We want our own six-axis arm for loading and unloading machine tools. It's for small and mid-sized machine shops that can't find people for the night shift. Dealers sell it, install it in a fenced cell and look after it, so their fitters must be able to change any motor on site with hand tools. Plan on 1,500 a year. It's a mid-priced product: shops will compare prices, but a stopped machine costs them more than a cheap arm saves.

It has to carry 10 kg at the tool flange, hand included, with the wrist centre 1,420 mm from the base's turning axis. The load's centre can be 120 mm in front of the flange and 100 mm off its axis. I want at least 170°/s on the three main axes, 350°/s on the wrist axes and 320° of swing round the base. It should come back to a spot within ±0.1 mm. It runs two shifts in coolant mist and chips. The arm goes in through the machine's door, so with the wrist straight everything in front of the elbow, hand aside, must stay within 190 x 120 mm, with no hose or lead outside it. The complete arm stays under 150 kg. If the power fails it must hold its position, and still know it when the power returns. Ship it with its air valves on board, and with a hand that takes out the finished part and puts in the next blank in one visit. The first job is aluminium sleeves, 40 mm across and 56 long.

It bolts to our plinth with four M16 on a 250 mm square. Dealers already have tooling for a hollow flange with a 50 H7 pilot, and eight M4 and a 4 mm pin on a 56 mm circle. Our cabinet gives three-phase 200 V for the servos through a modular rectangular plug, size 24B. Air is 6 bar in a 6 mm hose.

The designer's answer:

**Reach, and what it asks of each joint**

The shoulder (J2) sits 150 mm ahead of the base axis (J1), the lower arm is 600 long, and the wrist centre lies 640 ahead of the elbow and 200 above it. Stretched out that gives 150 + 600 + √(640² + 200²) = 1,420.5 mm. The 200 mm rise puts the forearm's axis above the elbow motor, so leads can enter the forearm straight from behind.

The load weighs 98 N. The flange is 100 mm from the tilt axis (J5), so the load's centre is 220 mm ahead of it and up to 100 off to the side, or √(220² + 100²) = 242 mm away: 98 × 0.242 = 23.7 N m at J5, and the same at the forearm's roll axis (J4) with the wrist bent square. The flange axis (J6) sees 98 × 0.1 = 9.8 N m. At the elbow (J3) the load takes 98 × 0.91 = 89 N m. With the forearm and casing I estimate 165.

J1 only accelerates. At full stretch I estimate 60 kg m², of which the load is 10 × 1.64² = 27. Reaching 3 rad/s in 0.4 s takes 60 × 3 / 0.4 = 450 N m.

**The shoulder is the tight joint**

J1, J2 and J3 use cycloidal reducers with built-in main bearings. They need no separate tilt bearing and stand shock well.

J1 is rated 490 N m, through a spur pair of 76:24 and a hollow reducer of 32.54:1, about 103:1 in all. J3's 2 N m motor gives 2 × 140 × 0.8 = 224 N m.

J2's reducer is rated 412 N m for its full life, with a peak of 1,029. Stretched out with 10 kg on top of the hand and valves, J2 holds an estimated 480 N m. Counting the 3 kg hand inside the 10 kg saves only 3 × 9.81 × 1.47 = 43. A larger reducer would cure this, but it makes the shoulder wider and heavier. Tending cycles pass through full stretch rather than rest there, but long dwells shorten this one's life, so J2 must get one rated for at least 480 N m, a tenth over the estimated 480 − 43 = 437. The turret's cheek and the arm's lower hub have to be worked out anew round it.

The J3 motor rides on the elbow. A linkage from the shoulder would take some 4 kg off the elbow, or 4 × 9.81 × 0.6 = 24 N m at J2, but its rods would get in the way of the 285° that J3 turns here.

**Two wrist motors behind a 120 mm door limit**

J5 and J6 each need a 60 mm square motor. Stacked, they are 120 high before any wall is added. Instead they lie one behind the other in a bay beside a cable tube. The forearm comes out 102 high and about 170 wide over its pads and plugs.

Each motor drives a hypoid pinion through a spur pair. The two ring gears are concentric with J5: one tilts the wrist, and the other turns the flange through mitre gears. The wrist hangs from one side on a 60 x 76 crossed-roller bearing, which leaves its middle open for the hoses.

J5 has 37 × 60/25 = 89:1 and gives 0.65 × 89 × 0.62 = 36 N m. J6 has 50:1 and gives 19. J4 has 77:1 and gives 35. The J5 pinion runs 26 mm off the axis, so rated torque pushes it endways with about 36 / 0.026 = 1.4 kN. Two 7201 B bearings back to back take that; their static rating is 7.6 kN.

The price is that the two joints are coupled. Tilting also turns the flange, and the controller corrects for it. J6's torque also reacts on J5's drive: with the flange level and the load off to one side, that drive sees 98 × (0.22 + 0.1) = 31 N m. This takes 98 × 0.32 / (0.65 × 0.62) = 78:1 and a tenth more, as the 62% is a guess, so the spur pair has 25 and 60 teeth. With 31 and 54 it would give only 64:1 and 26 N m. At 400°/s the motor turns at 5,920 of its 6,000 rpm.

So thin a pinion has next to no wall left over a key, and is glued to the shaft instead. Beside the shaft's empty keyway it has 300 mm² there at a radius of 4.5 mm, so the motor's peak of 2.5 N m shears the glue with 2.5 / (300 × 0.0045) = 1.9 MPa. Retaining compound holds 10 and more.

**Leads past four moving joints**

Leads rise through a pipe in the hollow J1 and enter the forearm through the hollow J4 spindle. J2 and J3 have bores of only 32 and 26, filled by their input gears, so there the harness passes outside in loops that cross the joint's axis. A bracket on the elbow carries it across the lower arm's plane, inside the wedge that the J3 stop keeps free.

The valves sit in a sheet-steel box behind the elbow. Four 4 mm hoses run from there through forearm, wrist and flange to the hand.

**Holding still, stopping, and remembering**

Every motor has a spring-applied brake. At J2 it holds 12 × 125 = 1,500 N m against 480, at J3 4 × 140 = 560 against 165. Four C cells keep the encoders counting with the power off.

The small motors' brakes must hold the load, yet slip before J5's thrust bearing suffers in a stop from full speed. J5 needs 98 × 0.32 / 89 = 0.35 N m to hold, J4 0.31 and J6 0.2. Driven backwards, a drive of 62% passes on some 2 − 1 / 0.62 = 39%, so the bearing's 7.6 kN allow 7,600 × 0.026 × 0.39 / 89 = 0.87 N m. The brakes have 0.5; 1.3 N m would be too much.

J2 and J3 have steel stop pins with polyurethane sleeves, which meet a lug 2° past the travel. At J2's peak torque a pin sees 1,029 / 0.105 = 9.8 kN. They are not sized for a full-speed overrun. J1 has no stop fitted, only the lug and threads for one. Pins and lugs must be sized to stop the loaded arm from full speed, and every arm must get J1's 340° stop, sized likewise.

**A hand for one visit**

An aluminium block carries two parallel grippers at right angles, so a quarter turn of J6 swaps blank for finished part. Each grips with 250 N and opens 5 mm a jaw. The fingers are bored to the 40 mm sleeve.

**Making 1,500 a year**

The big links are hollow with thick seats, so they are sand-cast in A356 and milled only where something fits or bolts on. Welded boxes would need many more pieces and stress relief before boring. Die-casting tools for pieces this large and cored are hard to justify at this volume. Casting asks for draft, a parting along the middle and openings that hold the core: the lower arm has three of 45 mm. With 13 mm walls and 111 mm across, it sees under 20 MPa at J2's peak, so stiffness and casting set its walls. The base is cast iron, because weight does no harm there.

The cable covers, the tray and the valve box are laser-cut sheet, mostly folded. Shafts are 42CrMo4, hardened and ground at seats and seal tracks.

The six motors come in three sizes, built from bought stator, rotor and brake sets in our own housings. That lets the wrist motors' sockets face the forearm's openings. The small size alone runs to 4,500 a year, which pays for extruded housings and moulded caps. Reducers, hypoid and mitre sets, bearings, seals, connectors, valves and grippers are bought.

**Building it and getting back in**

Assembly goes from the base up. The wrist housing gets its pinions and the J5 motor on the bench, and the tilting part follows once the housing is on the forearm. Then the harness is threaded, and J5 and J6 are plugged in through the forearm's openings.

The motors of J1 to J4 unbolt from outside, J4's once its guard is off and its oil is drained. Each takes its brake with it, so the arm must be propped before J2's, J3's or J4's comes out. Dealers get a screw trestle for 2 kN: with the hand empty, the forearm is laid level on its saddle and strapped down, and one motor is changed at a time. That holds all three joints. Standing at least 600 mm ahead of the shoulder, the trestle takes J2's 480 N m with 480 / 0.6 = 800 N. For J5 and J6 the wrist is drained, its side cover comes off to free the long screws behind it, and the whole wrist is unbolted. J5's motor comes with it, and J6's drive then slides out once two pull dowels and two screws are drawn. A spare J5 motor is sold with its pinion glued on, so nobody has to glue on site.

**Check against the brief**

The model that follows doesn't have J2's larger reducer, the stronger stops of J2 and J3, J1's stop and closer spur pair, or the dealers' trestle yet. They hold up its release.

- 10 kg at 1,420 mm: reach met at 1,420.5; load missed until J2 has its larger reducer, with 437 N m on a rated 412.
- Load offsets: met at J6, 19 against 9.8 N m. J4 has 35 against 23.7 and J5 36 against 31, but the off-axis weight of forearm and wrist has to be added before release. J5's 36 rests on the guessed 62%, and 55% would do only without that weight.
- Two-shift life: to be tested; missed for long dwells at full stretch, where J2 is over its rated mean torque.
- Speed: met, 210, 190 and 210°/s, then 400, 400 and 600 at the wrist, each axis alone. J5 and J6 together still reach 350 each, with J6's motor at 50 × (350 + 350) / 6 = 5,830 of its 6,000 rpm.
- Swing: met, 360°, and still 340° with J1's stop.
- Repeatability ±0.1 mm: to be tested, once J1's spur pair has less backlash. As drawn, its 2 × 0.08 × 2 = 0.32 mm lets the wrist centre float by 0.32 / 76 / 32.54 × 1,420 = 0.18 mm, nearly all of the 0.2 that ±0.1 allows, and no weight takes that up. The magnetic encoders may add up to 0.2 mm of ripple at full reach, but it is the same at every return. Only a changed motor shifts the taught spots, which the fitter then has to check.
- Mass: to be weighed. An estimated 136 kg with hand and valves leaves 14 for J2's larger reducer and the stops.
- Door section: met, about 170 x 102 mm, with all lines inside.
- Coolant: to be tested. Joints and motors have seals and gaskets; the valve box only sheds splash, so the valves and their plugs are IP65.
- Power failure: holding met by the brakes, position kept by the cells. How long they last has to be worked out from the encoder boards' standby current. A power-off stop with J5 and J6 both at full speed is to be tested: it should load J5's bearing with 0.5 × 89 / (0.39 × 0.026) = 4,400 N of its 7,600, but the 39% rests on a guess. Until then the bearing needs checking after such a stop.
- Part swap in one visit: met.
- Motor changes: met with hand tools at J1, J5 and J6, though the last two are slow; J2 to J4 wait for the trestle.
- Plinth, flange, plug and air: met, with four 18 mm holes on a 250 mm square, a 50 mm pilot, eight M4 and a 4 mm pin on 56 mm, a 24B socket and a 6 mm hose fitting.
- Price: not costed; castings and bought sets need quotes for 1,500 a year before release.

design.py (build123d, millimetres) builds the pieces and their assembly, and ends with product, the parts list, where each made piece names the folder of its shop programs. Part 1 of 6:

FILE: design.py
"""Six-axis machine-tending arm, 10 kg at 1,420 mm, with valve box and double gripper.

Each link is drawn in its own frame: x forward, y to the arm's left, z up, with the lower arm upright and the forearm level.
"""

import math
from collections import defaultdict, namedtuple
from functools import cache

from build123d import *


# ---------------------------------------------------------------- Standards and kinds of feature

PITCH = {3: 0.5, 4: 0.7, 5: 0.8, 6: 1, 8: 1.25, 10: 1.5, 12: 1.75}  # ISO 261, coarse
CLEARANCE = {3: 3.4, 4: 4.5, 5: 5.5, 6: 6.6, 8: 9, 10: 11, 12: 13.5}  # ISO 273, medium
CAP_HEAD = {3: (5.5, 2.5), 4: (7, 3), 5: (8.5, 4), 6: (10, 5), 8: (13, 6), 10: (16, 8), 12: (18, 10)}  # ISO 4762: head, key
COUNTERBORE = {3: 6, 4: 8, 5: 9.5, 6: 11, 8: 15, 10: 19, 12: 20}
KEY_DEPTH = {3: (1.8, 1.4), 4: (2.5, 1.8), 5: (3, 2.3), 6: (3.5, 2.8)}  # DIN 6885: in the shaft, in the hub
LEAD_IN = 0.5  # chamfer on seats, pilots and shaft ends
PLAY, CLOSE_PLAY = 0.04, 0.02  # taken off pilots, and off those of motors and reducers, which centre a gear
LIGHT_GRIP, GRIP, GEAR_GRIP, SHRINK_FIT = 0.01, 0.02, 0.06, 0.09  # interference of small bearings, motor bearings, the centre gear and stators
CUP_GRIP = 0.03  # a drawn cup's seat in light alloy is R6, 0.024 to 0.037 under size
NIP, THRUST_NIP = 0.1, 0.15  # a clamped bearing ring stands so far out of its seat
SHIM = 0.3  # under each ring gear and the bevel wheel, picked at assembly to set the backlash
SEAL_WASHERS, SEAL_WASHER_T = {5: 9, 6: 10, 8: 12}, 1  # DIN 7603 A, screw: diameter
WASHERS = {4: (4.3, 9, 0.8), 8: (8.4, 16, 1.6), 10: (10.5, 20, 2)}  # ISO 7089, 300 HV; screw: bore, diameter, thickness
NARROW_M10, WIDE_M3 = (10.5, 18, 1.6), (3.2, 9, 0.8)  # washers to ISO 7092 and ISO 7093
DOWEL = 4  # ISO 2338
SQUEEZED, GROOVE_W = 0.8, {1.5: 2, 2: 2.5}  # an O-ring's room as a share of its cord; cord: width of its groove
GASKET_T, PAPER_T, FOAM_T = 1, 0.5, 1.5
GASKET_GAP, FOAM_GAP = SQUEEZED * GASKET_T, 1  # what the joints squeeze rubber and foam to
BUSH_GRIP = 2.5  # a rubber bush is so much larger than its bore
MARK_W = 1
DRAFT = 1.5
DRILL_POINT = 140
SHEET, BEND_R, CLINCH_HOLE = 2, 2, 5.4
WAYS = {"+X": (1, 0, 0), "-X": (-1, 0, 0), "+Y": (0, 1, 0), "-Y": (0, -1, 0), "+Z": (0, 0, 1), "-Z": (0, 0, -1)}

# A face looks along a way ("+X") and lies at a level on that axis; spots on it are (y, z), (x, z) or (x, y).
Holes = namedtuple("Holes", "kind way level spots steps pitch", defaults=[0])
Step = namedtuple("Step", "d depth fit", defaults=[""])  # fit: a seat's tolerance
Groove = namedtuple("Groove", "way level cord circles kind", defaults=["groove"])  # its middle line wraps these (a, b, radius), anticlockwise
Neck = namedtuple("Neck", "d start end inside", defaults=[False])  # a turned groove
Mark = namedtuple("Mark", "way level start end depth kind", defaults=[0.5, "mark"])  # an engraved line; two meet across each joint at its zero
Gasket = namedtuple("Gasket", "thickness rim window holes")  # holes: (diameter, spots)
Tie = namedtuple("Tie", "axis level circles")
Round = namedtuple("Round", "start outer inner", defaults=[()])  # a turned piece: (diameter, up to z) outside and inside
Ring = namedtuple("Ring", "bore d width")  # a bearing or a seal
Key = namedtuple("Key", "shaft width start end")
Gear = namedtuple("Gear", "module teeth start end blank key shift", defaults=[0])  # shift: of the profile, in modules
Hypoid = namedtuple("Hypoid", "teeth starts inner outer d start end pitch depth hand relief")  # the ring's diameters, then the pinion's thread


def circle(count, across, first=0.0, centre=(0, 0)):
    return at_angles(across, [first + 360 * k / count for k in range(count)], centre)


def at_angles(across, angles, centre=(0, 0)):
    return [(centre[0] + across / 2 * math.cos(math.radians(a)), centre[1] + across / 2 * math.sin(math.radians(a))) for a in angles]


def grid(first, second):
    return [(a, b) for a in first for b in second]


def box(a0, a1, b0, b1):
    return [(a0, b0), (a1, b0), (a1, b1), (a0, b1)]


def square(size, centre=(0, 0), height=None):
    return box(centre[0] - size / 2, centre[0] + size / 2, centre[1] - (height or size) / 2, centre[1] + (height or size) / 2)


def octagon(flats, centre=(0, 0), diagonal=None):
    h = flats / 2
    f = (diagonal or flats) / math.sqrt(2) - h
    return [(centre[0] + a, centre[1] + b) for a, b in [(h, -f), (h, f), (f, h), (-f, h), (-h, f), (-h, -f), (-f, -h), (f, -h)]]


def tapped(way, level, spots, size, depth, pitch=None, spot_face=()):
    pitch = pitch or PITCH[size]
    return Holes("tap", way, level, spots, [*([Step(*spot_face)] if spot_face else []), Step(size, depth), Step(round(size - pitch, 2), depth + 2.5 * pitch)], pitch)


def clear(way, level, spots, size, depth, sunk=0):
    return Holes("drill", way, level, spots, [*([Step(COUNTERBORE[size], sunk)] if sunk else []), Step(CLEARANCE[size], depth + 0.5)])


def drilled(way, level, spots, d, depth):
    return Holes("drill", way, level, spots, [Step(d, depth)])


def clinched(way, level, spots):
    """Holes for M4 nuts that are pressed into a sheet from its back."""
    return drilled(way, level, spots, CLINCH_HOLE, SHEET)


def reamed(way, level, spots, d, depth):
    return Holes("ream", way, level, spots, [Step(d, depth), Step(d - 0.2, depth + 1)])


def bored(way, level, spot, *steps):
    return Holes("bore", way, level, [spot], [Step(*s) for s in steps])


def fit(d, depth):
    """An H7 seat with a lead-in."""
    return Step(d, depth, "H7")


def cup_seat(ring, depth):
    """The seat of a drawn-cup needle bearing that ends so deep; the bore before it is relieved."""
    return Step(ring.d + 3, depth - ring.width), Step(ring.d - CUP_GRIP, depth, f"within 0.006, for {ring.d} R6")


def pilot(seat_d):
    return seat_d - PLAY


def close_pilot(seat_d):
    return seat_d - CLOSE_PLAY


def hexagon(flats):
    return circle(6, flats / math.cos(math.pi / 6), 30)


def cornered(points, radius):
    return [(*p, radius) for p in points]


def gland(d, cord):
    """The step at a seat's mouth in which an O-ring is squeezed by a fifth."""
    return Step(d + 2.8 * cord, SQUEEZED * cord)


def round_groove(way, level, bore, cord, spot=(0, 0)):
    return Groove(way, level, cord, [(*spot, (bore + cord) / 2)])


def port(way, level, spots, depth, spot_face=1.5):
    """For grease or oil; an M8 plug shuts it on a copper washer."""
    return tapped(way, level, spots, 8, depth, spot_face=(14 if spot_face < 5 else 24, spot_face))


# ---------------------------------------------------------------- Axes

SHOULDER = (150, 450)  # J2 ahead of J1, and above the floor
LOWER_ARM = 600
ELBOW_RISE = 200
FOREARM = 640
FLANGE = 100
ROOT = 182  # J3 to the root of the forearm
POSE = {"J1": 0, "J2": -19, "J3": 42, "J4": 180, "J5": -67, "J6": -16}
# The controller narrows J5 to 130 each way with this hand, and J6 to 270 with hoses through the wrist. Here they have their whole range
TRAVEL = {"J1": (-180, 180), "J2": (-90, 160), "J3": (-195, 90), "J4": (-190, 190), "J5": (-190, 190), "J6": (-360, 360)}
CENTRE = (0, 0)

# ---------------------------------------------------------------- Servo motors: z = 0 is the flange's face, the plugs look along +x

Socket = namedtuple("Socket", "flange height pitch pocket barrel")  # on a square, hollow foot with four M3, over a pocket in the housing
POWER_SOCKET, LIGHT_SOCKET = Socket(35, 11, 27, 24, 27), Socket(26, 7, 19, 16, 17)
Motor = namedtuple("Motor", "name size plate pilot pilot_h pcd bolt bore length shield tie tie_pcd tie_length shaft shoulder reach end_screw key "
                            "front rear seal brake brake_screw rotor cap cap_diagonal cap_foot cap_h cap_pcd cap_screw sockets lead_angle cord")
LARGE = Motor(name="Large motor", size=130, plate=12, pilot=110, pilot_h=5, pcd=145, bolt=8, bore=112, length=160, shield=8, tie=5, tie_pcd=126, tie_length=149,
              shaft=19, shoulder=10, reach=58, end_screw=6, key=Key(19, 6, 20, 52), front=Ring(25, 52, 15), rear=Ring(17, 40, 12), seal=Ring(25, 40, 7),
              brake=32, brake_screw=5, rotor=64, cap=80, cap_diagonal=80, cap_foot=(92, 106), cap_h=31, cap_pcd=93, cap_screw=4,
              sockets=((POWER_SOCKET, 133), (LIGHT_SOCKET, 32)), lead_angle=0, cord=2)
MEDIUM = Motor(name="Medium motor", size=89, plate=10, pilot=80, pilot_h=4, pcd=100, bolt=6, bore=74, length=128, shield=8, tie=4, tie_pcd=85, tie_length=119,
               shaft=14, shoulder=8, reach=35, end_screw=5, key=Key(14, 5, 12, 32), front=Ring(17, 40, 12), rear=Ring(12, 28, 8), seal=Ring(17, 30, 7),
               brake=24, brake_screw=4, rotor=42, cap=84, cap_diagonal=69, cap_foot=(89, 89), cap_h=29, cap_pcd=79, cap_screw=4,
               sockets=((LIGHT_SOCKET, 100),), lead_angle=-22.5, cord=2)
SMALL = Motor(name="Small motor", size=60, plate=8, pilot=50, pilot_h=3, pcd=70, bolt=5, bore=48, length=96, shield=7, tie=3, tie_pcd=56, tie_length=89,
              shaft=9, shoulder=12, reach=24.5, end_screw=3, key=Key(9, 3, 13.5, 23.5), front=Ring(12, 28, 8), rear=Ring(8, 22, 7), seal=Ring(12, 22, 5),
              brake=20, brake_screw=3, rotor=26, cap=53, cap_diagonal=43, cap_foot=(60, 60), cap_h=19, cap_pcd=51, cap_screw=3,
              sockets=(), lead_angle=-22.5, cord=1.5)
MOTORS = (LARGE, MEDIUM, SMALL)
CAP_WALL, CAP_DRAFT, CAP_FOOT_H = 2.5, 4, 3
CAP_CROSS, CAP_CROSS_H = (square(90, height=54), square(54, height=90)), 8  # the large cap's skirt, notched for its screws
CAP_RECESS, CAP_RECESS_H = box(-22, -6, -20, 20), 0.5  # in the medium cap's top
ENCODER_SOCKET, ENCODER_NUT, SEAT_DRAFT = (8, 0.75), (10, 1.5), 0.6
STATOR_PIN, NOTCH_PLAY = (4, 6), 0.2  # the stack's shallow key notch slides over this pin as the stator drops into the hot housing
LEAD_GROOVE = (5, 3)  # width and depth; extruded along the bore, it takes the brake's leads
STATOR_SHOULDER, COIL_SHARE, COIL_GAP = 1, 0.85, 3  # the end turns' diameter as a share of the bore, and their air gap to shield and screws
WAVE_ROOM, WAVE_H, WAVE_T, WAVE_W = 1.5, 1.7, 0.3, 3  # the wave spring behind the floating rear bearing
EARTH_POCKET, EARTH_SCREW_Y = (9, 18, 5), -4.5  # in the shield: width, length, depth
FLAT_SOCKET, FLAT_SOCKET_Z = (18, 32, 15), -72  # the small motors' angled power socket: width, length of its flange, height
FLAT_SOCKET_SCREWS, FLAT_SOCKET_EAR, FLAT_SOCKET_MOUTH = grid([0], (-12.5, 12.5)), 3, 8.5
TERMINAL_POCKET, TERMINAL_POCKET_R = square(11, (0, FLAT_SOCKET_Z), 16), 3  # under it, open to the room round the end turns
FLAT_PLUG, FLAT_PLUG_NOSE = (18, 11, 18), (13, 7, 6)  # width, height, length
PLUG_LIFT, PLUG_ENTRY = 4, 4  # a round plug stands clear of its socket's screws, and takes in so much of the barrel
SOCKET_INSERT = 2  # the wall of a socket's hollow that carries its contacts
ROTOR_GRIP = 0.002  # interference of rotor and brake disc, as a share of the shaft's diameter
BLIND_M5 = 7.2  # stops short of the oil behind a motor plate
BOARD, BOARD_T, BOARD_LIFT = octagon(42, diagonal=35), 1.6, 6
BOARD_HOLES, BOARD_SOCKET = [(0, -16), (0, 16)], (14, 0)
MAGNET_D, MAGNET_H, MAGNET_GAP = 6, 3, 2.4  # the gap is to the board, under which the sensor hangs 1.2
MAGNET_NOSE, MAGNET_SEAT = 4, 7  # a brass holder centres the magnet on the shaft's nose and keeps it off the steel
MAGNET_HOLDER = Round(0, [(8.5, 9)], [(MAGNET_D, MAGNET_NOSE), (3, MAGNET_SEAT), (MAGNET_D, 9)])

# ---------------------------------------------------------------- Cycloidal reducers: z = 0 is the carrier's face

Reducer = namedtuple("Reducer", "joint ratio carrier body flange flange_from flange_to length bore cranks planet case_spots case_bolt carrier_spots carrier_bolt cord")
J1_REDUCER = Reducer("J1", 32.54, 176, 182, 222, 6, 64, 70, 57, 116, 43, at_angles(204, [30, 150, 180, 210, 240, 270, 300, 330]), 10, at_angles(116, [42, 78, 162, 198, 282, 318]), 12, 2)
J2_REDUCER = Reducer("J2", 126, 118, 135, 159, 25, 45, 62, 32, 68, 49, circle(16, 147, 11.25), 6, circle(12, 88, 15), 10, 1.5)
J3_REDUCER = Reducer("J3", 141, 94, 113, 133, 28, 46, 60, 26, 54, 39, circle(12, 123, 15), 5, circle(9, 62, 20), 8, 1)
PLANET_H, LOBES, THROW = 8, 39, 1
RECESS = 3  # a carrier sits this deep in its casting
CORD = 2  # of the O-rings

# ---------------------------------------------------------------- Bearings and seals

CENTRE_BEARING = Ring(65, 85, 10)  # 6813
J4_BEARING = Ring(80, 120, 16)  # crossed rollers RB8016
WRIST_BEARING = Ring(60, 76, 8)  # crossed rollers CRBS608V, full complement, 11.7 kN static
J4_THRUST = Ring(15, 35, 15.9)  # double-row angular contact 3202
J5_THRUST = Ring(12, 32, 10)  # angular contact 7201 B; two, back to back: 12.3 kN dynamic, 7.6 static
WRIST_THRUST = Ring(10, 26, 8)  # angular contact 7000 A; two, back to back, on the J6 pinion
CROSS_BEARING = Ring(15, 35, 11.75)  # tapered rollers 30202, 14.5 kN static; two, back to back
CROSS_CONE, CROSS_CUP = CROSS_BEARING._replace(width=11), CROSS_BEARING._replace(width=10)
SHAFT_BEARING = Ring(10, 22, 6)  # 6900
J4_NEEDLES = Ring(20, 26, 16)  # HK2016
J5_NEEDLES = Ring(16, 22, 12)  # HK1612
WRIST_NEEDLES = Ring(14, 20, 12)  # HK1412, on the J6 pinion
PIPE_SEAL, J4_SEAL, WRIST_SEAL = Ring(55, 68, 8), Ring(90, 110, 8), Ring(65, 76, 5)
CENTRE_BEARING_Z, CROSS_PAIR_Z = 108, (46, 82)  # the pair: from, to
SLEEVE_SEAL, SHAFT_SEAL, COLLAR_SEAL = Ring(54, 61, 4), Ring(10, 17, 4), Ring(12, 19, 4)

# ---------------------------------------------------------------- Spur gears

J1_PINION = Gear(2, 24, 29, 49, Round(0, [(34, 29), (52, 49)], [(19, 49)]), 6)
J1_WHEEL = Gear(2, 76, 0, 16, Round(0, [(156, 16)], [(70, 16)]), 6)
MOTOR_PINION = Gear(1, 19, 0, 13, Round(0, [(21, 13)], [(9, 13)]), 3)
J4_WHEEL = Gear(1, 81, 0, 10, Round(0, [(83, 10), (26, 16), (20, 20)], [(15, 20)]), 4)
WRIST_WHEEL = Gear(1, 22, 0, 10, Round(0, [(24, 10), (15, 20)], [(10, 20)]), 3)
J5_MOTOR_PINION = Gear(0.5, 25, 0, 13, Round(0, [(14.1, 13)], [(9, 13)]), 0, shift=0.6)  # too thin for a keyway; it is glued on
J5_WHEEL = Gear(0.5, 60, 0, 10, Round(0, [(30.4, 10), (20, 19), (18, 20)], [(12, 20)]), 4, shift=-J5_MOTOR_PINION.shift)
BACKLASH = 0.08  # of each gear, in modules
WHEEL_Z = 14  # from a small motor's face to its wheel
WASHER_T = 2
END_WASHERS = {3: 11, 4: 15, 5: 20, 6: 28}  # screw: diameter; the smallest passes J5's wheel as the motor goes in

# ---------------------------------------------------------------- Base

FOOT, FOOT_T, ANCHORS = 283, 16, 250
FOOT_RELIEF, FOOT_RELIEF_H = box(-48, 48, -150, 150), 5  # under the middle of both flanks, so that the foot bears near its anchors
BASE_NOSE_X, BASE_TOP, BASE_DECK, BASE_WALL = 30, 208, 186, 12
BASE_ROWS = [(FOOT_T - 6, 125, -99), (BASE_TOP, 101, -95)]  # z, half width, rear
J1_SEAT = 214
PANEL_X, PANEL_T, SOCKET_T = -100, 5, 3.5
PANEL = box(-84, 84, 20, 206)
PANEL_SCREWS = grid((-77, 77), (28, 113, 198))
BASE_WINDOW = box(-68, 68, 32, 184)
BASE_BOSS, BASE_BOSS_TOP = box(-98, -76, 88, 121), 67  # beside the batteries; it runs down to the foot for the mould
MAIN_SOCKET, MAIN_SOCKET_SCREWS = (-46, 132), grid((-62, -30), (67, 197))  # Han 24B: holes 32 x 130
USER_SOCKET, USER_SOCKET_SCREWS = (54, 160), [(54, 120), (54, 200)]
ROUND_SOCKET, AIR_INLET = (7, 173), (7, 134)
BATTERY, BATTERY_HOLE = (30, 68), 62
BATTERY_PITCH = 70
BATTERY_SCREWS = square(BATTERY_PITCH, BATTERY)  # two hold the case, and two its cap
EARTH_LUG, EARTH_TERMINAL, BASE_TIE_POST = (-16, 150), (0, 10), (-23, 133)
TIE_W, TIE_T, TIE_POST = 3.6, 1.2, (9.2, 30, 5)  # the post: across corners, length, stud
BASE_TIE = Tie("X", -74, [(-53, 123, 4), (-46, 117, 4), (-31, 117, 4.5), (*BASE_TIE_POST, 4.6), (-32, 144, 4), (-46, 144, 4)])
CELL_D, CELL_L, CELL_PITCH = 26, 50, 28  # IEC R14
PIPE = Round(-5, [(80, 0), (pilot(J1_REDUCER.bore), 14), (PIPE_SEAL.bore, 136)], [(49, 136)])
PIPE_NECK = Neck(J1_REDUCER.bore - 2 * SQUEEZED * CORD, 6, 6 + GROOVE_W[CORD])
BASE_GROOVES = [round_groove("+Z", J1_SEAT, bore, CORD) for bore in (95, 146)]  # inside and outside the carrier's bolts
J1_DRAIN, J1_DRAIN_D, J1_DRAIN_Z = (58, 20), 6.5, 196  # old grease leaves under the reducer, through its carrier and the base's deck
DRAIN_GROOVE = round_groove("+Z", J1_SEAT, 10, CORD, J1_DRAIN)
PIPE_HOLES = clear("-Z", PIPE.start, circle(4, 69, 45), 4, 5)
BASE_HOLES = [
    bored("+Z", J1_SEAT + RECESS, CENTRE, fit(J1_REDUCER.carrier, RECESS), (90, 34)),
    tapped("+Z", J1_SEAT, J1_REDUCER.carrier_spots, 12, 32),
    drilled("-Z", 0, square(ANCHORS), 18, FOOT_T + 1),
    tapped("-X", PANEL_X, PANEL_SCREWS, 5, 11),
    tapped("-X", PANEL_X, [EARTH_TERMINAL], 6, 10),
    drilled("+Z", J1_SEAT, [J1_DRAIN], J1_DRAIN_D, J1_SEAT - J1_DRAIN_Z + 1),
    J1_OUTLET := tapped("+X", 133, [(J1_DRAIN[1], J1_DRAIN_Z)], 8, 24, spot_face=(16, 11)),
    drilled("+X", 122, J1_OUTLET.spots, J1_DRAIN_D, 123 - J1_DRAIN[0]),
    *BASE_GROOVES, DRAIN_GROOVE,
    Mark("+Z", J1_SEAT + 1, (112, 0), (126, 0)),
]
PANEL_HOLES = [
    clear("-X", PANEL_X - PANEL_T, PANEL_SCREWS, 5, PANEL_T),
    tapped("-X", PANEL_X - PANEL_T, MAIN_SOCKET_SCREWS + USER_SOCKET_SCREWS + BATTERY_SCREWS + [EARTH_LUG], 4, 7),
    tapped("-X", PANEL_X - PANEL_T, [BASE_TIE_POST], 5, 7),
    tapped("-X", PANEL_X - PANEL_T, [ROUND_SOCKET], 20, 7, 1),
    tapped("-X", PANEL_X - PANEL_T, [AIR_INLET], 12, 7, 1),
]

# ---------------------------------------------------------------- Turret

TURRET_Z = J1_SEAT + J1_REDUCER.flange_to
SKIRT_TOP, DOME_TOP = 330, 345
SKIRT = [(0, TURRET_Z - 5, 0), (128, TURRET_Z - 5, 0), (127, 298, 10), (116, SKIRT_TOP, 5), (86, SKIRT_TOP, 6), (72, DOME_TOP - 2, 6), (0, DOME_TOP - 2, 0)]
J1_MOTOR, J1_MOTOR_Z = (0, 100), 359
CHEEK = [(56, 300, 0), (157, 284, 8), (232, 389, 14), (232, 508, 14), (209, 531, 14), (68, 531, 48), (68, 362, 30), (56, 340, 0)]
CHEEK_Y, J2_MOTOR_Y, J2_MOTOR_WELL = (-36, 14), -4, 136
J2_FACE_Y = -38
STOP_Y, STOP_D, STOP_L = -40, 36, 37
STOP_CORE, STOP_SPIGOT, STOP_COLLAR = 26, 16, 6  # a steel pin, let into the casting and bolted down on its collar, carries the buffer
STOP_ANGLE = 36  # the arm's cast lug meets a stop 2 degrees past each end of the travel
STOP_SPOTS = at_angles(210, [90 - TRAVEL["J2"][0] + STOP_ANGLE, 90 - TRAVEL["J2"][1] - STOP_ANGLE], SHOULDER)
REAR_PAD, REAR_PAD_X, REAR_PAD_Z = box(-142, -112, -61, 61), -110, 320
TOP_PAD, TOP_PAD_Z = box(150, 204, -35, -3), 536
EYES = [(-129, 47), (172, -19)]
J1_STOP_SCREWS = grid([-127], (-24, 24))  # under the rear pad, for the swinging stop of the 340 degree version
SIDE_PAD_X, SIDE_PAD_Y = (-53, 53), 127
CLIP_BOSS, CLIP_BOSS_Y = (182, 373), 17  # under the J2 motor, for a cable clip
POST_X, POST_TOP = -88, 384
COVER_SCREWS = [(-15, 372), (17, 372)]
TRAY_Z, TRAY_PAD, TRAY_SCREWS = 344, box(-74, -34, -72, -32), [(-64, -62), (-44, -62)]
GREASE_Y, GREASE_Z = 155, 311
TURRET_BOLTS = clear("+Z", SKIRT_TOP + 1, J1_REDUCER.case_spots, 10, SKIRT_TOP + 1 - TURRET_Z, sunk=5)
TURRET_HOLES = [
    bored("-Z", TURRET_Z, CENTRE, gland(J1_REDUCER.body, J1_REDUCER.cord), fit(J1_REDUCER.body, 7), (168, 42), fit(CENTRE_BEARING.d - GRIP, 54), (76, 56), (60, 62)),
    bored("+Z", J1_MOTOR_Z, CENTRE, (76, J1_MOTOR_Z - DOME_TOP), fit(PIPE_SEAL.d, J1_MOTOR_Z - DOME_TOP + PIPE_SEAL.width)),
    bored("+Z", J1_MOTOR_Z, J1_MOTOR, gland(LARGE.pilot, CORD), fit(LARGE.pilot, 7), (56, 71)),
    tapped("+Z", J1_MOTOR_Z, circle(4, LARGE.pcd, 45, J1_MOTOR), 8, 16),
    tapped("+Z", REAR_PAD_Z, grid([EYES[0][0]], (-EYES[0][1], 0, EYES[0][1])), 10, 20),
    tapped("+Z", TOP_PAD_Z, EYES[1:], 10, 20),
    tapped("+Z", TRAY_Z, TRAY_SCREWS, 6, 12),
    bored("+Y", J2_MOTOR_Y, SHOULDER, gland(LARGE.pilot, CORD), fit(LARGE.pilot, 7), (109, 18), fit(40, 33)),
    tapped("+Y", J2_MOTOR_Y, circle(4, LARGE.pcd, 45, SHOULDER), 8, 16),
    J2_CARRIER_BOLTS := clear("+Y", J2_MOTOR_Y - 18, [(SHOULDER[0] + a, SHOULDER[1] + b) for a, b in J2_REDUCER.carrier_spots], 10, 17),
    J1_INLET := port("+Y", GREASE_Y, [(0, GREASE_Z)], 30),
    J1_VENT := port("+Z", DOME_TOP, [(0, -58)], 28.5, 3.5),  # open only for the first filling
    J2_INLET := port("+X", CHEEK[2][0], [(J2_MOTOR_Y - 12, SHOULDER[1])], 31, 9),  # on the motor's side of the reducer; the outlets are in the lower arm
    tapped("+Y", SIDE_PAD_Y, grid(SIDE_PAD_X, [290]), 8, 12),
    tapped("+Y", CLIP_BOSS_Y, [CLIP_BOSS], 6, 12),
    bored("-Y", J2_FACE_Y, SHOULDER, fit(J2_REDUCER.carrier, RECESS)),
    J2_GROOVE := round_groove("-Y", J2_FACE_Y + RECESS, 106, CORD, SHOULDER),
    *[bored("-Y", STOP_Y, spot, fit(STOP_CORE, STOP_SPIGOT + 0.5)) for spot in STOP_SPOTS],
    tapped("-Y", STOP_Y + STOP_SPIGOT + 0.5, STOP_SPOTS, 10, 22),
    tapped("-Z", TURRET_Z, J1_STOP_SCREWS, 8, 16),
    Mark("-Y", CHEEK_Y[0], (SHOULDER[0] + 69, SHOULDER[1]), (SHOULDER[0] + 75, SHOULDER[1])),
    tapped("-Y", -SIDE_PAD_Y, grid(SIDE_PAD_X, [290]), 8, 12),
    tapped("-X", POST_X, COVER_SCREWS, 6, 12),
]
STOP = Round(-STOP_SPIGOT, [(pilot(STOP_CORE), 0), (STOP_D, STOP_COLLAR), (STOP_CORE, STOP_L)], [(11, STOP_L - 12), (17, STOP_L)])
BUFFER = Ring(STOP_CORE - 0.5, STOP_D, STOP_L - STOP_COLLAR)
HOOD_PATH = [(35, 494), (-68, 494), (POST_X - 1, 424), (POST_X - 1, 359)]  # the cable cover's middle line
HOOD_FOOT = (-72, -50)  # where the cover's welded side stands on the tray's pad
HOOD_Y, HOOD_PORT, HOOD_PORT_D = (-38, 31), (-52, 452), 36
TRAY_PATH, TRAY_X = [(-52, TRAY_Z + 1), (-112, TRAY_Z + 1), (-122, TRAY_Z - 9)], (-92, -32)
TRAY_TIE_X = (-78, -40)
TRAY_TIE = Tie("Y", -102, [(-76.4, TRAY_Z + 1, 1), (-41.6, TRAY_Z + 1, 1), (-43.6, 367, 3), (-74.4, 367, 3)])

# ---------------------------------------------------------------- Lower arm: z = 0 at J2

ARM_R = (83, 70.5)  # hubs at J2 and J3
ARM_ROWS = [  # z, half width, inner y, outer y, depth of the outer bevels
    (0, 83, -83, -137, 12), (30, 81, -83, -142, 12), (65, 76, -83, -149, 12), (95, 71, -86, -159, 12), (150, 63, -111, -178, 11), (195, 56.5, -130, -189, 10),
    (225, 55.5, -133, -191, 10), (455, 55.5, -133, -191, 10), (485, 56.5, -132, -191, 10), (525, 62, -122, -185, 10), (560, 67, -121, -178, 10), (600, 70.5, -121, -170, 10)]
ARM_END_Y = (-126, -161)  # the outer face where it runs out below J2 and above J3
ARM_BEVEL, ARM_WALL, ARM_ROOM = 18, 13, (120, 510)
CORE_HOLES, CORE_HOLE_D = (162, 300, 441), 45
J2_ARM_Y = J2_FACE_Y + RECESS - J2_REDUCER.flange_to
J3_FACE_Y = -75
J3_ARM_Y = J3_FACE_Y + RECESS - J3_REDUCER.flange_to
LUG_ANGLE = 24
LUGS = [(0, 90, 92, 125, -50, -112), (LOWER_ARM, 270, 76, 105, -109, -140)]  # centre z, direction, radii, top y, foot y
DUCT_Y, DUCT_H, DUCT_W, DUCT_Z = -189, 18, 68, (200, 505)
DUCT_SCREWS, DUCT_SPARE_HOLES = grid((-23, 23), (232, 472)), grid((-15, 15), [250])
CLAMP_Z, CLAMP_X = (212, 493), (-23, 23)
CLAMP_PATH = [(-30, 1), (-14, 1), (-11, 22), (11, 22), (14, 1), (30, 1)]
DUCT_TIE_X, DUCT_TIE_Z = (-19, 19), (290, 420)
DUCT_TIE = Tie("Z", 0, [(-17.4, -208, 1), (17.4, -208, 1), (15.4, -195.4, 3), (-15.4, -195.4, 3)])
ARM_PAD, ARM_PAD_X = box(-143, -123, 48, 68), (56, 79)  # one on each flank, above J2
DRESS_X, DRESS_SEATS = (-20, 20), [(140, -172), (156, -177), (185, -185)]  # z and y of the spare holes for the user's cable brackets
HUB_FACE_Y, HUB_FACE_D = -141, 130  # the arm rises from the J2 hub behind a round step
ARM_PLUGS = [port("-Y", HUB_FACE_Y, grid((-40, 40), [0]), 29, 9), port("-Y", -174, [(0, LOWER_ARM)], 28, 9)]
ARM_HOLES = [
    bored("+Y", J2_ARM_Y, CENTRE, gland(J2_REDUCER.body, J2_REDUCER.cord), fit(J2_REDUCER.body, 18), (122, 35)),
    tapped("+Y", J2_ARM_Y, J2_REDUCER.case_spots, 6, 17),
    bored("+Y", J3_ARM_Y, (0, LOWER_ARM), gland(J3_REDUCER.body, J3_REDUCER.cord), fit(J3_REDUCER.body, 15), (98, 31)),
    tapped("+Y", J3_ARM_Y, [(a, LOWER_ARM + b) for a, b in J3_REDUCER.case_spots], 5, 14),
    tapped("-Y", DUCT_Y - 3, DUCT_SCREWS, 6, 17, spot_face=(14, 3)),
    *[tapped("-Y", y - 6, grid(DRESS_X, [z]), 6, 22, spot_face=(14, 6)) for z, y in DRESS_SEATS],
    bored("-Y", HUB_FACE_Y - 10, CENTRE, (HUB_FACE_D, 10)),
    *ARM_PLUGS,
]

# ---------------------------------------------------------------- Elbow casing: origin on J3

J4_AXIS = (0, ELBOW_RISE)
HEAD_ROWS = [(78, 168), (125, 171), (143, 170), (ROOT - 1, 136)]  # x, across flats
HEAD_REAR, HEAD_FRONT, HEAD_BORE = HEAD_ROWS[0][0], HEAD_ROWS[-1][0], 146
J4_BEARING_X = 152
NECK = box(86, 160, -64, 64)
GEARBOX = [(50, -44), (120, -44), (178, 14), (178, 58), (147, 89), (103, 89), (50, 45)]
GEARBOX_Z, GEAR_ROOM_H, J4_PLATE_T = (65, 101), 23, 11
GEARBOX_RIB, GEARBOX_RIB_Y = box(81, 96, GEARBOX_Z[0] + 1, 86), 85  # on its left flank, over the guard
WHEEL_ROOM_D, PINION_ROOM_D = 85, 28
J4_MOTOR, J4_PINION = (85, 6), (125, 36)
J4_MOTOR_Z = GEARBOX_Z[0] - J4_PLATE_T
WEB = [(-50, 78, 4), (-50, -42, 12), (-24, -56, 30), (24, -56, 30), (70, -43, 20), (124, 11, 12), (124, 100, 8), (52, 100, 16), (44, 78, 4)]
J3_MOTOR_Y = -48
SHELF, SHELF_Z = box(-49, 54, -60, 58), (66, 78)
BOX_Z = (82, 232)
BOX_FEET = grid((-36, 4), (-50, 42))
SHELF_BOSSES, SHELF_BOSS_Y, GEARBOX_BOSS, GEARBOX_BOSS_Y, SIDE_BOSS = grid((-38, 12), [69]), 64, (64, 78), 68, 16  # for the user's equipment
WEB_PAD, WEB_PAD_Y, WEB_PAD_SCREWS = box(96, 114, 44, 88), -76, grid([105], (53, 79))
SIGHT_GLASS, HEAD_PAD_Y, HEAD_PAD_X, HEAD_PAD_Z = (124, 225), 90, 91, 291
FILLER, DRAIN, DRAIN_Y = (112, 0), (102, 138), -70
REAR_COVER_T, REAR_PILOT, REAR_COVER_SCREWS = 8, 4, circle(8, 164, 22.5)
J4_RING_SCREWS = circle(8, 131, 22.5)
J4_PLATE_SCREWS = [(57, 40), (85, -33), (128, -22), (170, 17), (170, 55), (106, 81)]
GUARD_SCREWS, GUARD_STAY = [(128, 62), (148, 62)], (100, 5)
WEB_Y, ELBOW_TIE_POST = (J3_FACE_Y + 2, J3_MOTOR_Y - 2), (-63, 68)
ELBOW_TIE = Tie("X", -68, [(-84, 74.5, 3.2), (-81, 69, 3.2), (*ELBOW_TIE_POST, 4.6), (-77.6, 74.5, 3.2)])  # holds the valves' lines inboard of the arm's lug
# The harness crosses the lower arm's plane on a bracket beyond the J3 stop, in the wedge that the arm never reaches
CROSSING_T, CROSSING_PATH = 4, [(96, WEB_PAD_Y - 2), (126, WEB_PAD_Y - 2), (126, -200)]
CROSSING_Z, CROSSING_NOTCH, CROSSING_TIES = (70, 108), 2, (-135, -188)
CROSSING_SIDE = [(96, 44, 4), (114, 44, 4), (114, CROSSING_Z[0], 4), (130, CROSSING_Z[0]), (130, CROSSING_Z[1]), (96, CROSSING_Z[1], 16)]
CROSSING_TIE = Tie("Y", 0, [(124.2, 72.2, 0.3), (127.8, 72.2, 0.3), (127.8, 105.8, 0.3), (124.2, 105.8, 0.3), (107.5, 99.5, 3.2), (107.5, 80, 3.2)])
USER_BRACKET_SCREWS, HAND_SOCKET = [(26, 72), (50, 72)], (38, 44)
SPINDLE_BOLTS = circle(9, 68, 90)
J4_KEEPER, J4_KEEPER_SCREWS = Ring(30, 58, 4), circle(4, 47)
J4_PLATE_DOWELS = [(60, -30), (77, 58)]
J3_STOP_Y, J3_STOP_ANGLE = -82, 37.5  # the same stop as at J2; the arm's upper lug meets it 2 degrees past either end of the travel
J3_STOP_SPOTS = at_angles(180, [TRAVEL["J3"][1] - 90 + J3_STOP_ANGLE])
J3_WELL = 14.5  # for the carrier's bolts
ELBOW_HOLES = [
    bored("-X", HEAD_REAR, J4_AXIS, gland(HEAD_BORE, CORD), fit(HEAD_BORE, 6), (HEAD_BORE - 1, J4_BEARING_X + NIP - HEAD_REAR),
          fit(J4_BEARING.d, J4_BEARING_X + J4_BEARING.width - HEAD_REAR)),
    tapped("-X", HEAD_REAR, [(a, ELBOW_RISE + b) for a, b in REAR_COVER_SCREWS], 5, 11),
    J4_CLAMP_BOLTS := clear("+X", HEAD_FRONT, [(a, ELBOW_RISE + b) for a, b in J4_RING_SCREWS], 5, HEAD_FRONT - J4_BEARING_X, sunk=6.2),
    tapped("-X", SHELF[0][0] - 3, USER_BRACKET_SCREWS, 4, 10),
    bored("+X", HEAD_FRONT, J4_AXIS, fit(J4_SEAL.d, J4_SEAL.width), (105, 16)),
    bored("-Z", GEARBOX_Z[0], J4_PINION, (WHEEL_ROOM_D, GEAR_ROOM_H + THRUST_NIP), fit(J4_THRUST.d, GEAR_ROOM_H + J4_THRUST.width), *cup_seat(J4_NEEDLES, 65), (22, 80)),
    bored("-Z", GEARBOX_Z[0], J4_MOTOR, (PINION_ROOM_D, GEAR_ROOM_H + THRUST_NIP)),
    tapped("-Z", GEARBOX_Z[0], J4_PLATE_SCREWS, 5, 11),
    reamed("-Z", GEARBOX_Z[0], J4_PLATE_DOWELS, DOWEL, 7),
    tapped("-Z", GEARBOX_Z[0] + GEAR_ROOM_H + THRUST_NIP, [(J4_PINION[0] + a, J4_PINION[1] + b) for a, b in J4_KEEPER_SCREWS], 4, 9),
    bored("+Y", J3_MOTOR_Y, CENTRE, gland(MEDIUM.pilot, CORD), fit(MEDIUM.pilot, 6), (79, J3_WELL)),
    tapped("+Y", J3_MOTOR_Y, circle(4, MEDIUM.pcd, 45), 6, 12),
    J3_CARRIER_BOLTS := clear("+Y", J3_MOTOR_Y - J3_WELL, J3_REDUCER.carrier_spots, 8, 14),
    tapped("+Y", HEAD_PAD_Y, [SIGHT_GLASS], 20, 34, 1.5),
    tapped("+Y", HEAD_PAD_Y, grid([HEAD_PAD_X], (ELBOW_RISE - 24, ELBOW_RISE + 24)), 6, 9),
    tapped("+Y", SHELF_BOSS_Y, SHELF_BOSSES, 6, 8),
    tapped("+Y", GEARBOX_BOSS_Y, [GEARBOX_BOSS], 6, 10),
    tapped("-Y", WEB_PAD_Y, WEB_PAD_SCREWS, 6, 12),
    bored("-Y", J3_FACE_Y, CENTRE, fit(J3_REDUCER.carrier, RECESS), fit(30, 14)),
    tapped("-Y", -HEAD_PAD_Y, grid([HEAD_PAD_X], (ELBOW_RISE - 24, ELBOW_RISE + 24)), 6, 9),
    J3_GROOVE := round_groove("-Y", J3_FACE_Y + RECESS, 80, CORD),
    GUARD_BOLT := clear("-Y", WEB_Y[0], [GUARD_STAY], 4, WEB_Y[1] - WEB_Y[0], sunk=2),
    tapped("-X", WEB[0][0], [ELBOW_TIE_POST], 5, 8),
    J3_INLET := port("-Z", WEB[2][1], [(10, sum(WEB_Y) / 2)], 18),
    J4_DRAIN := tapped("-Y", DRAIN_Y, [DRAIN], 8, 36),
    J4_FILLER := tapped("+Z", HEAD_PAD_Z, [FILLER], 8, 22),
    tapped("+Z", BOX_Z[0], BOX_FEET, 6, 11.5),
    bored("-Y", J3_STOP_Y, *J3_STOP_SPOTS, fit(STOP_CORE, STOP_SPIGOT + 0.5)),
    tapped("-Y", J3_STOP_Y + STOP_SPIGOT + 0.5, J3_STOP_SPOTS, 10, 19),
    Mark("-Z", WEB[2][1], (0, WEB_Y[0] + 2), (0, WEB_Y[0] + 6)),
    Mark("+X", HEAD_FRONT, (58, ELBOW_RISE), (66, ELBOW_RISE)),
]
REAR_COVER_HOLES = [
    bored("+Z", REAR_COVER_T, CENTRE, fit(PIPE_SEAL.d, PIPE_SEAL.width), (58, 13)),
    clear("+Z", REAR_COVER_T, REAR_COVER_SCREWS, 5, REAR_COVER_T, sunk=5.2),
]
J4_PLATE_HOLES = [
    bored("-Z", J4_MOTOR_Z, J4_MOTOR, gland(SMALL.pilot, SMALL.cord), fit(SMALL.pilot, 4), (26, 12)),
    tapped("-Z", J4_MOTOR_Z, circle(4, SMALL.pcd, 45, J4_MOTOR) + GUARD_SCREWS, 5, BLIND_M5),
    J4_PLATE_BOLTS := clear("-Z", J4_MOTOR_Z, J4_PLATE_SCREWS, 5, J4_PLATE_T),
    reamed("-Z", J4_MOTOR_Z, J4_PLATE_DOWELS, DOWEL, J4_PLATE_T + 1),
    bored("+Z", GEARBOX_Z[0], J4_PINION, (14, 6)),
    J4_PLATE_GROOVE := Groove("+Z", GEARBOX_Z[0], 1.5, [(*J4_PINION, WHEEL_ROOM_D / 2 + 1.5), (*J4_MOTOR, PINION_ROOM_D / 2 + 1.5)]),
]
ROOT_PILOT = 56
SPINDLE = Round(HEAD_REAR - REAR_COVER_T, [(55, 146), (J4_BEARING.bore, J4_BEARING_X + J4_BEARING.width), (J4_SEAL.bore, ROOT), (pilot(ROOT_PILOT), ROOT + 3)], [(50, ROOT + 3)])
SPINDLE_HOLES = clear("+Z", ROOT, SPINDLE_BOLTS, 6, 36)
J4_CLAMP = Ring(108, 143, 5)
J4_CLAMP_HOLES = tapped("+Z", J4_CLAMP.width, J4_RING_SCREWS, 5, 7)
GUARD_PATH = [(52, J4_MOTOR_Z - 1), (77, J4_MOTOR_Z - 1), (77, -65), (WEB_Y[1] + 1, -65), (WEB_Y[1] + 1, 14)]
GUARD_NUT = clinched("-Y", WEB_Y[1], [GUARD_STAY])
GUARD_SIDE = [(58, -70), (117, -70), (117, 2), (162, 47), (162, 60), (120, 60), (120, 47), (58, 47)]
GUARD_WINDOW, GUARD_SLIT = box(68, 106, -56, -38), box(50, 74, 1, 4)
BOX_X, BOX_Y, BOX_LIP = (-122, 22), (-107, 103), 16
LID_SCREWS = grid((BOX_Y[0] + 12, sum(BOX_Y) / 2, BOX_Y[1] - 12), (BOX_Z[0] + 11, BOX_Z[1] - 11))
LID_GLAND, LID_AIR, HOOD_SCREWS = (58, 114), (-28, 110), grid((BOX_Y[0] + 10, BOX_Y[1] - 10), [BOX_Z[0] + 11])
VALVES, VALVE_SCREWS = (-76, 0), grid([-76], (-36, 36))

# ---------------------------------------------------------------- Forearm: x = 0 at its root

WRIST_X = FOREARM - ROOT
FORE_H, FORE_END, FORE_OUT, FORE_SPLIT, FORE_SEAT = 100, 318, -115, -28, -108
FORE_ROWS = [(0, 50, -58), (5, 50, -66), (24, 50, FORE_OUT), (33, 50, FORE_OUT), (228, 38, FORE_OUT), (FORE_END, 33, FORE_OUT)]  # x, left, right
NOSE_X, TUBE_BORE = (159, 228), 48  # the end of the cable tube belongs to the inner cover
TUBE_ROOM = [(-22, -36), (22, -36), (32, -24), (32, 24), (22, 36), (-22, 36)]
BAY, BAY_X, BAY_R = box(-102, -34, -44, 44), 30, 10  # cored, 3 clear of the motors
MOUTH, MOUTH_X, MOUTH_R = box(-100, -36, -42, 42), 304, 6.5  # the bay's milled end, 1 clear of them
NOSE_HOLE, HOSE_PITCH = (3, 0), 5
ROOT_LEADS = [(5, [(-4, 10), (4, 16)]), (4, [(4, 10), (-4, 16)])]  # diameter, and where the motors' leads pass the bush
INNER_Y, HATCH_Y = FORE_SPLIT + GASKET_GAP, FORE_SEAT - GASKET_GAP  # the covers' joint faces
INNER_X = (NOSE_X[0] + FOAM_GAP, FORE_END - 1)
HATCHES = [(30, 142), (178, FORE_END - 1)]
HATCH_H, HATCH_WINDOW, HATCH_RIM = 82, 60, 7
HATCH_WEDGE = [(62, 30), (128, 22), (128, 38), (62, 36)]  # two of them stiffen the rear hatch
INNER_WINDOW = box(203, 302, -34, 34)
PLUG_WAY = [(96, 35, 8), (58, 35, 8)]  # the rear hatch's window rises in front of the J6 motor's sockets
INNER_SCREWS = grid((177, 310), (-44.5, 44.5))
BRACKET_PAD, BRACKET_Y = box(187, 201, -29, 14), -38
BRACKET_SCREWS, BRACKET_DOWELS = grid([193], (-14, -1)), grid([193], (-24, 9))
PULL_DOWEL, PULL_THREAD = (6, 16), (4, 6)  # ISO 8735: a screw in its thread draws it, and frees the J6 drive
WRIST_SHORT_SCREWS = [(-32.5, -34), (-32.5, 0), (-32.5, 34), (-42, -45.5), (-42, 45.5)]
WRIST_LONG_SCREWS = grid([-104], (-20, 0, 20))
WRIST_DOWELS = grid([-51], (-45.5, 45.5))
FORE_PADS, FORE_PAD_D, FORE_PAD_H = grid((52, 128), [-40]), 14, 2  # underneath


def hatch_screws(span):
    return grid((span[0] + 7, span[1] - 7), (-35, 35))


def hatch_window(span):
    window = cornered(box(span[0] + HATCH_RIM, span[1] - 2 * HATCH_RIM, -HATCH_WINDOW / 2, HATCH_WINDOW / 2), 8)
    return [*window[:3], *PLUG_WAY, (span[0] + HATCH_RIM, HATCH_WINDOW / 2, 5)] if span == HATCHES[0] else window


def hatch_gasket(span):
    return Gasket(GASKET_T, cornered(box(*span, -HATCH_H / 2, HATCH_H / 2), 5), hatch_window(span), [(CLEARANCE[4], hatch_screws(span))])


INNER_GASKET = Gasket(GASKET_T, cornered(box(NOSE_X[0], INNER_X[1], -FORE_H / 2, FORE_H / 2), 1), cornered(INNER_WINDOW, 8), [(CLEARANCE[4], INNER_SCREWS)])
FOREARM_HOLES = [
    bored("-X", 0, CENTRE, gland(ROOT_PILOT, 1.5), fit(ROOT_PILOT, 4)),
    ROOT_GROOVE := round_groove("-X", 0, 80, CORD),
    tapped("-X", 0, SPINDLE_BOLTS, 6, 18),
    tapped("+X", FORE_END, WRIST_SHORT_SCREWS + WRIST_LONG_SCREWS, 4, 10),
    reamed("+X", FORE_END, WRIST_DOWELS, DOWEL, 8),
    tapped("+Y", FORE_SPLIT, INNER_SCREWS, 4, 8),
    BRACKET_BOLTS := clear("+Y", FORE_SPLIT, BRACKET_SCREWS, 5, 12, sunk=5.2),
    reamed("+Y", FORE_SPLIT, BRACKET_DOWELS, PULL_DOWEL[0], 14),
    Mark("+Y", FORE_ROWS[0][1], (1.5, 0), (10, 0)),
    tapped("-Y", FORE_SEAT, hatch_screws(HATCHES[0]) + hatch_screws(HATCHES[1]), 4, 10),
    BAY_PORT := tapped("-Y", FORE_OUT - 1, [(150, 0)], 6, 17, spot_face=(12, 4)),  # for the sealed bay's leak test
]
INNER_COVER_T = 5
NOSE_ROOM, NOSE_ROOM_R = box(NOSE_X[0] - 20, NOSE_X[1] - 5, -36, 36), 9  # open toward the forearm, so that the cover lifts off the J5 motor's leads
NOSE_FOOT, NOSE_ROOF = INNER_Y - 2, 32
INNER_COVER_HOLES = [
    Holes("drill", "+Y", 36, INNER_SCREWS[:2], [Step(12, 20.5), Step(CLEARANCE[4], 36.5 - INNER_Y)]),  # the heads lie in notches at the edge
    clear("+Y", INNER_Y + 6, INNER_SCREWS[2:], 4, 6, sunk=1.5),
    NOSE_BORE := bored("-X", NOSE_X[1] - 8, NOSE_HOLE, (TUBE_BORE - 2, 13)),
]

# ---------------------------------------------------------------- Wrist: origin where J4, J5 and J6 meet

PLATE_X = (FORE_END - WRIST_X, FORE_END - WRIST_X + 11)
WRIST_REAR, WRIST_FLANGE_T, WRIST_STEP = PLATE_X[1], 11, -69
J5_BEARING_Z = 59
WRIST_Y = (-98, -J5_BEARING_Z - NIP)  # cover seat, bearing seat
WRIST_NOSE = [(-51, -50, 0), (24, -50, 22), (50, -24, 22), (50, 24, 22), (24, 50, 22), (-51, 50, 0)]
WRIST_NECK, WRIST_WAIST = WRIST_REAR + WRIST_FLANGE_T, -56
WRIST_ROWS = [(WRIST_NECK, -48, 9), (-76, -48, 9), (WRIST_WAIST, -54, 2.4), (-50, -54, 2.4)]  # x, left, bevel
WRIST_FACED = [box(-160, WRIST_REAR, -130, 0), box(WRIST_STEP, 70, -130, WRIST_Y[0]), box(WRIST_WAIST, 70, WRIST_Y[1], 0)]  # milled away: joint, cover's seat, retainer's seat
WRIST_SCREW_SEAT = box(WRIST_NECK, WRIST_NECK + 12, -46, -20)
J5_PINION, J6_PINION = (-82, 26), (-84, -25)
J5_MOTOR, J6_MOTOR = (-67, 11), (-69, -11)
THRUST_X, NEEDLE_X = -106, -52
GEAR_ROOM, GEAR_ROOM_R = box(-98.5, -53, -42.5, 42.5), 9

KEEPER, KEEPER_R, KEEPER_T = box(-97.5, -54, -41.5, 41.5), 8, 8  # takes the pinions' thrust, 3.8 kN at J5's peak
KEEPER_X, KEEPER_SCREWS = THRUST_X - KEEPER_T, grid([-92], (-6.5, 6.5)) + grid([-62], (-35, 35))  # one on either side of each bearing
KEEPER_HOLES = [
    *[bored("-X", KEEPER_X, spot, (d, KEEPER_T + 0.5)) for spot, d in ((J5_PINION, 25), (J6_PINION, 21))],
    bored("-X", KEEPER_X, J5_MOTOR, (15, 5)),
    KEEPER_BOLTS := clear("-X", KEEPER_X, KEEPER_SCREWS, 5, KEEPER_T),
]
GEAR_ROOM_X = THRUST_X + THRUST_NIP
J5_RETAINER_SCREWS = circle(8, 90, 22.5)
WRIST_COVER, WRIST_COVER_T = [(-58, -26, 6), (-34, -50, 6), *WRIST_NOSE[1:5], (-34, 50, 6), (-58, 26, 6)], 9
WRIST_COVER_SCREWS = at_angles(94, [25, 65, 120, 180, 240, 295, 335])
WRIST_GLASS, WRIST_PLUGS = (0, 24), [(22, -16), (-22, -16)]
WRIST_HOLES = [
    *[bored("-X", GEAR_ROOM_X, spot, fit(thrust.d, 2 * thrust.width - THRUST_NIP), *cup_seat(needles, NEEDLE_X + needles.width - GEAR_ROOM_X), (needles.bore + 2, 87))
      for spot, thrust, needles in ((J5_PINION, J5_THRUST, J5_NEEDLES), (J6_PINION, WRIST_THRUST, WRIST_NEEDLES))],
    tapped("-X", GEAR_ROOM_X, KEEPER_SCREWS, 5, 14),
    clear("-X", WRIST_REAR, WRIST_SHORT_SCREWS, 4, WRIST_FLANGE_T + 1),
    Holes("drill", "-X", WRIST_REAR, WRIST_LONG_SCREWS, [Step(5.5, 20), Step(4.8, WRIST_STEP - WRIST_REAR + 0.5)]),  # ISO 273 coarse, relieved for the drill
    reamed("-X", WRIST_REAR, WRIST_DOWELS, DOWEL, 8),
    bored("+Y", WRIST_Y[1], CENTRE, fit(WRIST_BEARING.d, WRIST_BEARING.width - NIP), (70, 13)),
    RETAINER_GROOVE := round_groove("+Y", WRIST_Y[1], 80, 1.5),
    tapped("+Y", WRIST_Y[1], J5_RETAINER_SCREWS, 3, 7.5),
    bored("-Y", WRIST_Y[0], CENTRE, (82, 28)),
    tapped("-Y", WRIST_Y[0], WRIST_COVER_SCREWS, 4, 9),
]
WRIST_COVER_HOLES = [
    clear("-Y", WRIST_Y[0] - WRIST_COVER_T, WRIST_COVER_SCREWS, 4, WRIST_COVER_T, sunk=6),
    tapped("-Y", WRIST_Y[0] - WRIST_COVER_T, [WRIST_GLASS], 12, 11, 1, spot_face=(19, 1.5)),
    tapped("-Y", WRIST_Y[0] - WRIST_COVER_T, WRIST_PLUGS, 6, 11, spot_face=(12, 1.5)),
    bored("+Y", WRIST_Y[0], CENTRE, (16, 4)),
    COVER_GROOVE := round_groove("+Y", WRIST_Y[0], 83, 1.5),
]
SHAFT_SEAL_DEPTH = 9  # its lip runs 4 behind the drive shaft's lead-in
WRIST_PLATE_HOLES = [
    bored("-X", PLATE_X[0], J5_MOTOR, gland(SMALL.pilot, SMALL.cord), fit(SMALL.pilot, 4), (24, 12)),
    tapped("-X", PLATE_X[0], circle(4, SMALL.pcd, 45, J5_MOTOR), 5, BLIND_M5),
    clear("-X", PLATE_X[0], WRIST_SHORT_SCREWS + WRIST_LONG_SCREWS, 4, 11),
    reamed("-X", PLATE_X[0], WRIST_DOWELS, DOWEL, 12),
    bored("+X", PLATE_X[1], J6_PINION, fit(SHAFT_SEAL.d, SHAFT_SEAL_DEPTH), (11, 12)),
    bored("+X", PLATE_X[1], J5_PINION, (11, 5)),
    WRIST_PLATE_GROOVE := Groove("+X", PLATE_X[1], 1.5, [(y, z, GEAR_ROOM_R + 1.2) for y, z in box(-89.5, -62, -33.5, 33.5)]),
]
J6_BRACKET_X, J6_CASE_R = (-274, -258), 6  # the J6 motor, its greased spur pair and the drive shaft are a unit of their own
J6_CASE_X = (-308, J6_BRACKET_X[0] - PAPER_T)
J6_CASE = square(SMALL.size, J6_MOTOR)
J6_CASE_SCREWS = at_angles(36, [60, 140, 305], J6_MOTOR)
J6_CASE_DOWELS = [(-46, -33), (-60, 13)]
J6_GREASE_WAYS = grid([-72], (-7.5, 7.5))  # inlet and outlet
J6_BEARING_SCREW = (-73.5, -15.5)  # its washer laps the bearings' outer ring
J6_GASKET = Gasket(PAPER_T, cornered(J6_CASE, J6_CASE_R), cornered([(-100, -25), (-84, -41), (-53, -11), (-69, 5)], 11),
                   [(CLEARANCE[4], J6_CASE_SCREWS + J6_CASE_DOWELS + J6_GREASE_WAYS[1:])])
J6_CASE_HOLES = [
    bored("-X", J6_CASE_X[0], J6_MOTOR, gland(SMALL.pilot, SMALL.cord), fit(SMALL.pilot, 4)),
    tapped("-X", J6_CASE_X[0], circle(4, SMALL.pcd, 45, J6_MOTOR), 5, 9.5),
    bored("+X", J6_CASE_X[1], J6_MOTOR, (24, 32)),
    bored("+X", J6_CASE_X[1], J6_PINION, (25, 20.5), (19, 26.5)),
    J6_CASE_BOLTS := clear("-X", J6_CASE_X[0] + 4, J6_CASE_SCREWS, 4, 30, sunk=7.5),
    drilled("-X", J6_CASE_X[0] + 4, J6_GREASE_WAYS[1:], CLEARANCE[4], 30.5),
    reamed("+X", J6_CASE_X[1], J6_CASE_DOWELS, DOWEL, 7),
]
J6_BRACKET = box(J6_CASE[0][0], BRACKET_Y, J6_CASE[0][1], J6_CASE[2][1])
J6_PORT_SPOTS = [(sum(J6_BRACKET_X) / 2, z) for _, z in J6_GREASE_WAYS]  # behind the front hatch
J6_BRACKET_HOLES = [
    bored("-X", J6_BRACKET_X[0], J6_PINION, fit(SHAFT_BEARING.d - LIGHT_GRIP, 2 * SHAFT_BEARING.width), fit(COLLAR_SEAL.d, 17)),
    tapped("-X", J6_BRACKET_X[0], J6_CASE_SCREWS, 4, 9),
    J6_BEARING_BOLT := tapped("-X", J6_BRACKET_X[0], [J6_BEARING_SCREW], 3, 6.5),
    reamed("-X", J6_BRACKET_X[0], J6_CASE_DOWELS, DOWEL, 6),
    drilled("-X", J6_BRACKET_X[0], J6_GREASE_WAYS, 3.3, 8),
    tapped("+Y", BRACKET_Y, [(x - WRIST_X, z) for x, z in BRACKET_SCREWS], 5, 13),
    reamed("+Y", BRACKET_Y, [(x - WRIST_X, z) for x, z in BRACKET_DOWELS], PULL_DOWEL[0], 7),
    J6_PORTS := tapped("-Y", J6_CASE[0][0], J6_PORT_SPOTS, 6, 9),
    drilled("-Y", J6_CASE[0][0], J6_PORT_SPOTS, 4.2, 29),
]
HEX, HEX_L = 7, 8.5  # the drive shaft's end passes clear of the seal's lip, and slides into the coupling as the wrist goes on
PINION_NUT, PINION_NUT_PITCH = Ring(10, 18, 4), 0.75  # KM 0
COUPLING, COUPLING_Z, COUPLING_PIN = Round(0, [(15, 17)], [(HEX + 1.6, 1), (HEX - 0.2, 17)]), -2, 12.5
COUPLING_HOLES = reamed("+X", 7.5, [(0, COUPLING_PIN)], 3, 16)
DRIVE_END, SEAL_CONE = PLATE_X[0] - J6_CASE_X[0] + COUPLING_Z + HEX_L - 0.5, 3  # a cone so long leads each seal onto its track
# From the rear: the wheel's seat, the bearings' seat, a collar that is their shoulder and the rear seal's track, the shank, the front seal's track, the hexagon.
DRIVE_SHAFT = Round(0, [(close_pilot(10), 20), (SHAFT_BEARING.bore + LIGHT_GRIP, 32), (COLLAR_SEAL.bore, 42), (10.5, 140), (SHAFT_SEAL.bore, DRIVE_END - HEX_L), (7.9, DRIVE_END)])
DRIVE_KEY, DRIVE_SHAFT_HOLE = Key(10, 3, 3, 17), tapped("-Z", DRIVE_SHAFT.start, [CENTRE], 4, 10)
TILT_IN, TILT_FLOOR, TILT_SIDE, TILT_FRONT, TILT_BORE = 26, 32, 46, 54, 84
TILT_PCD = 93
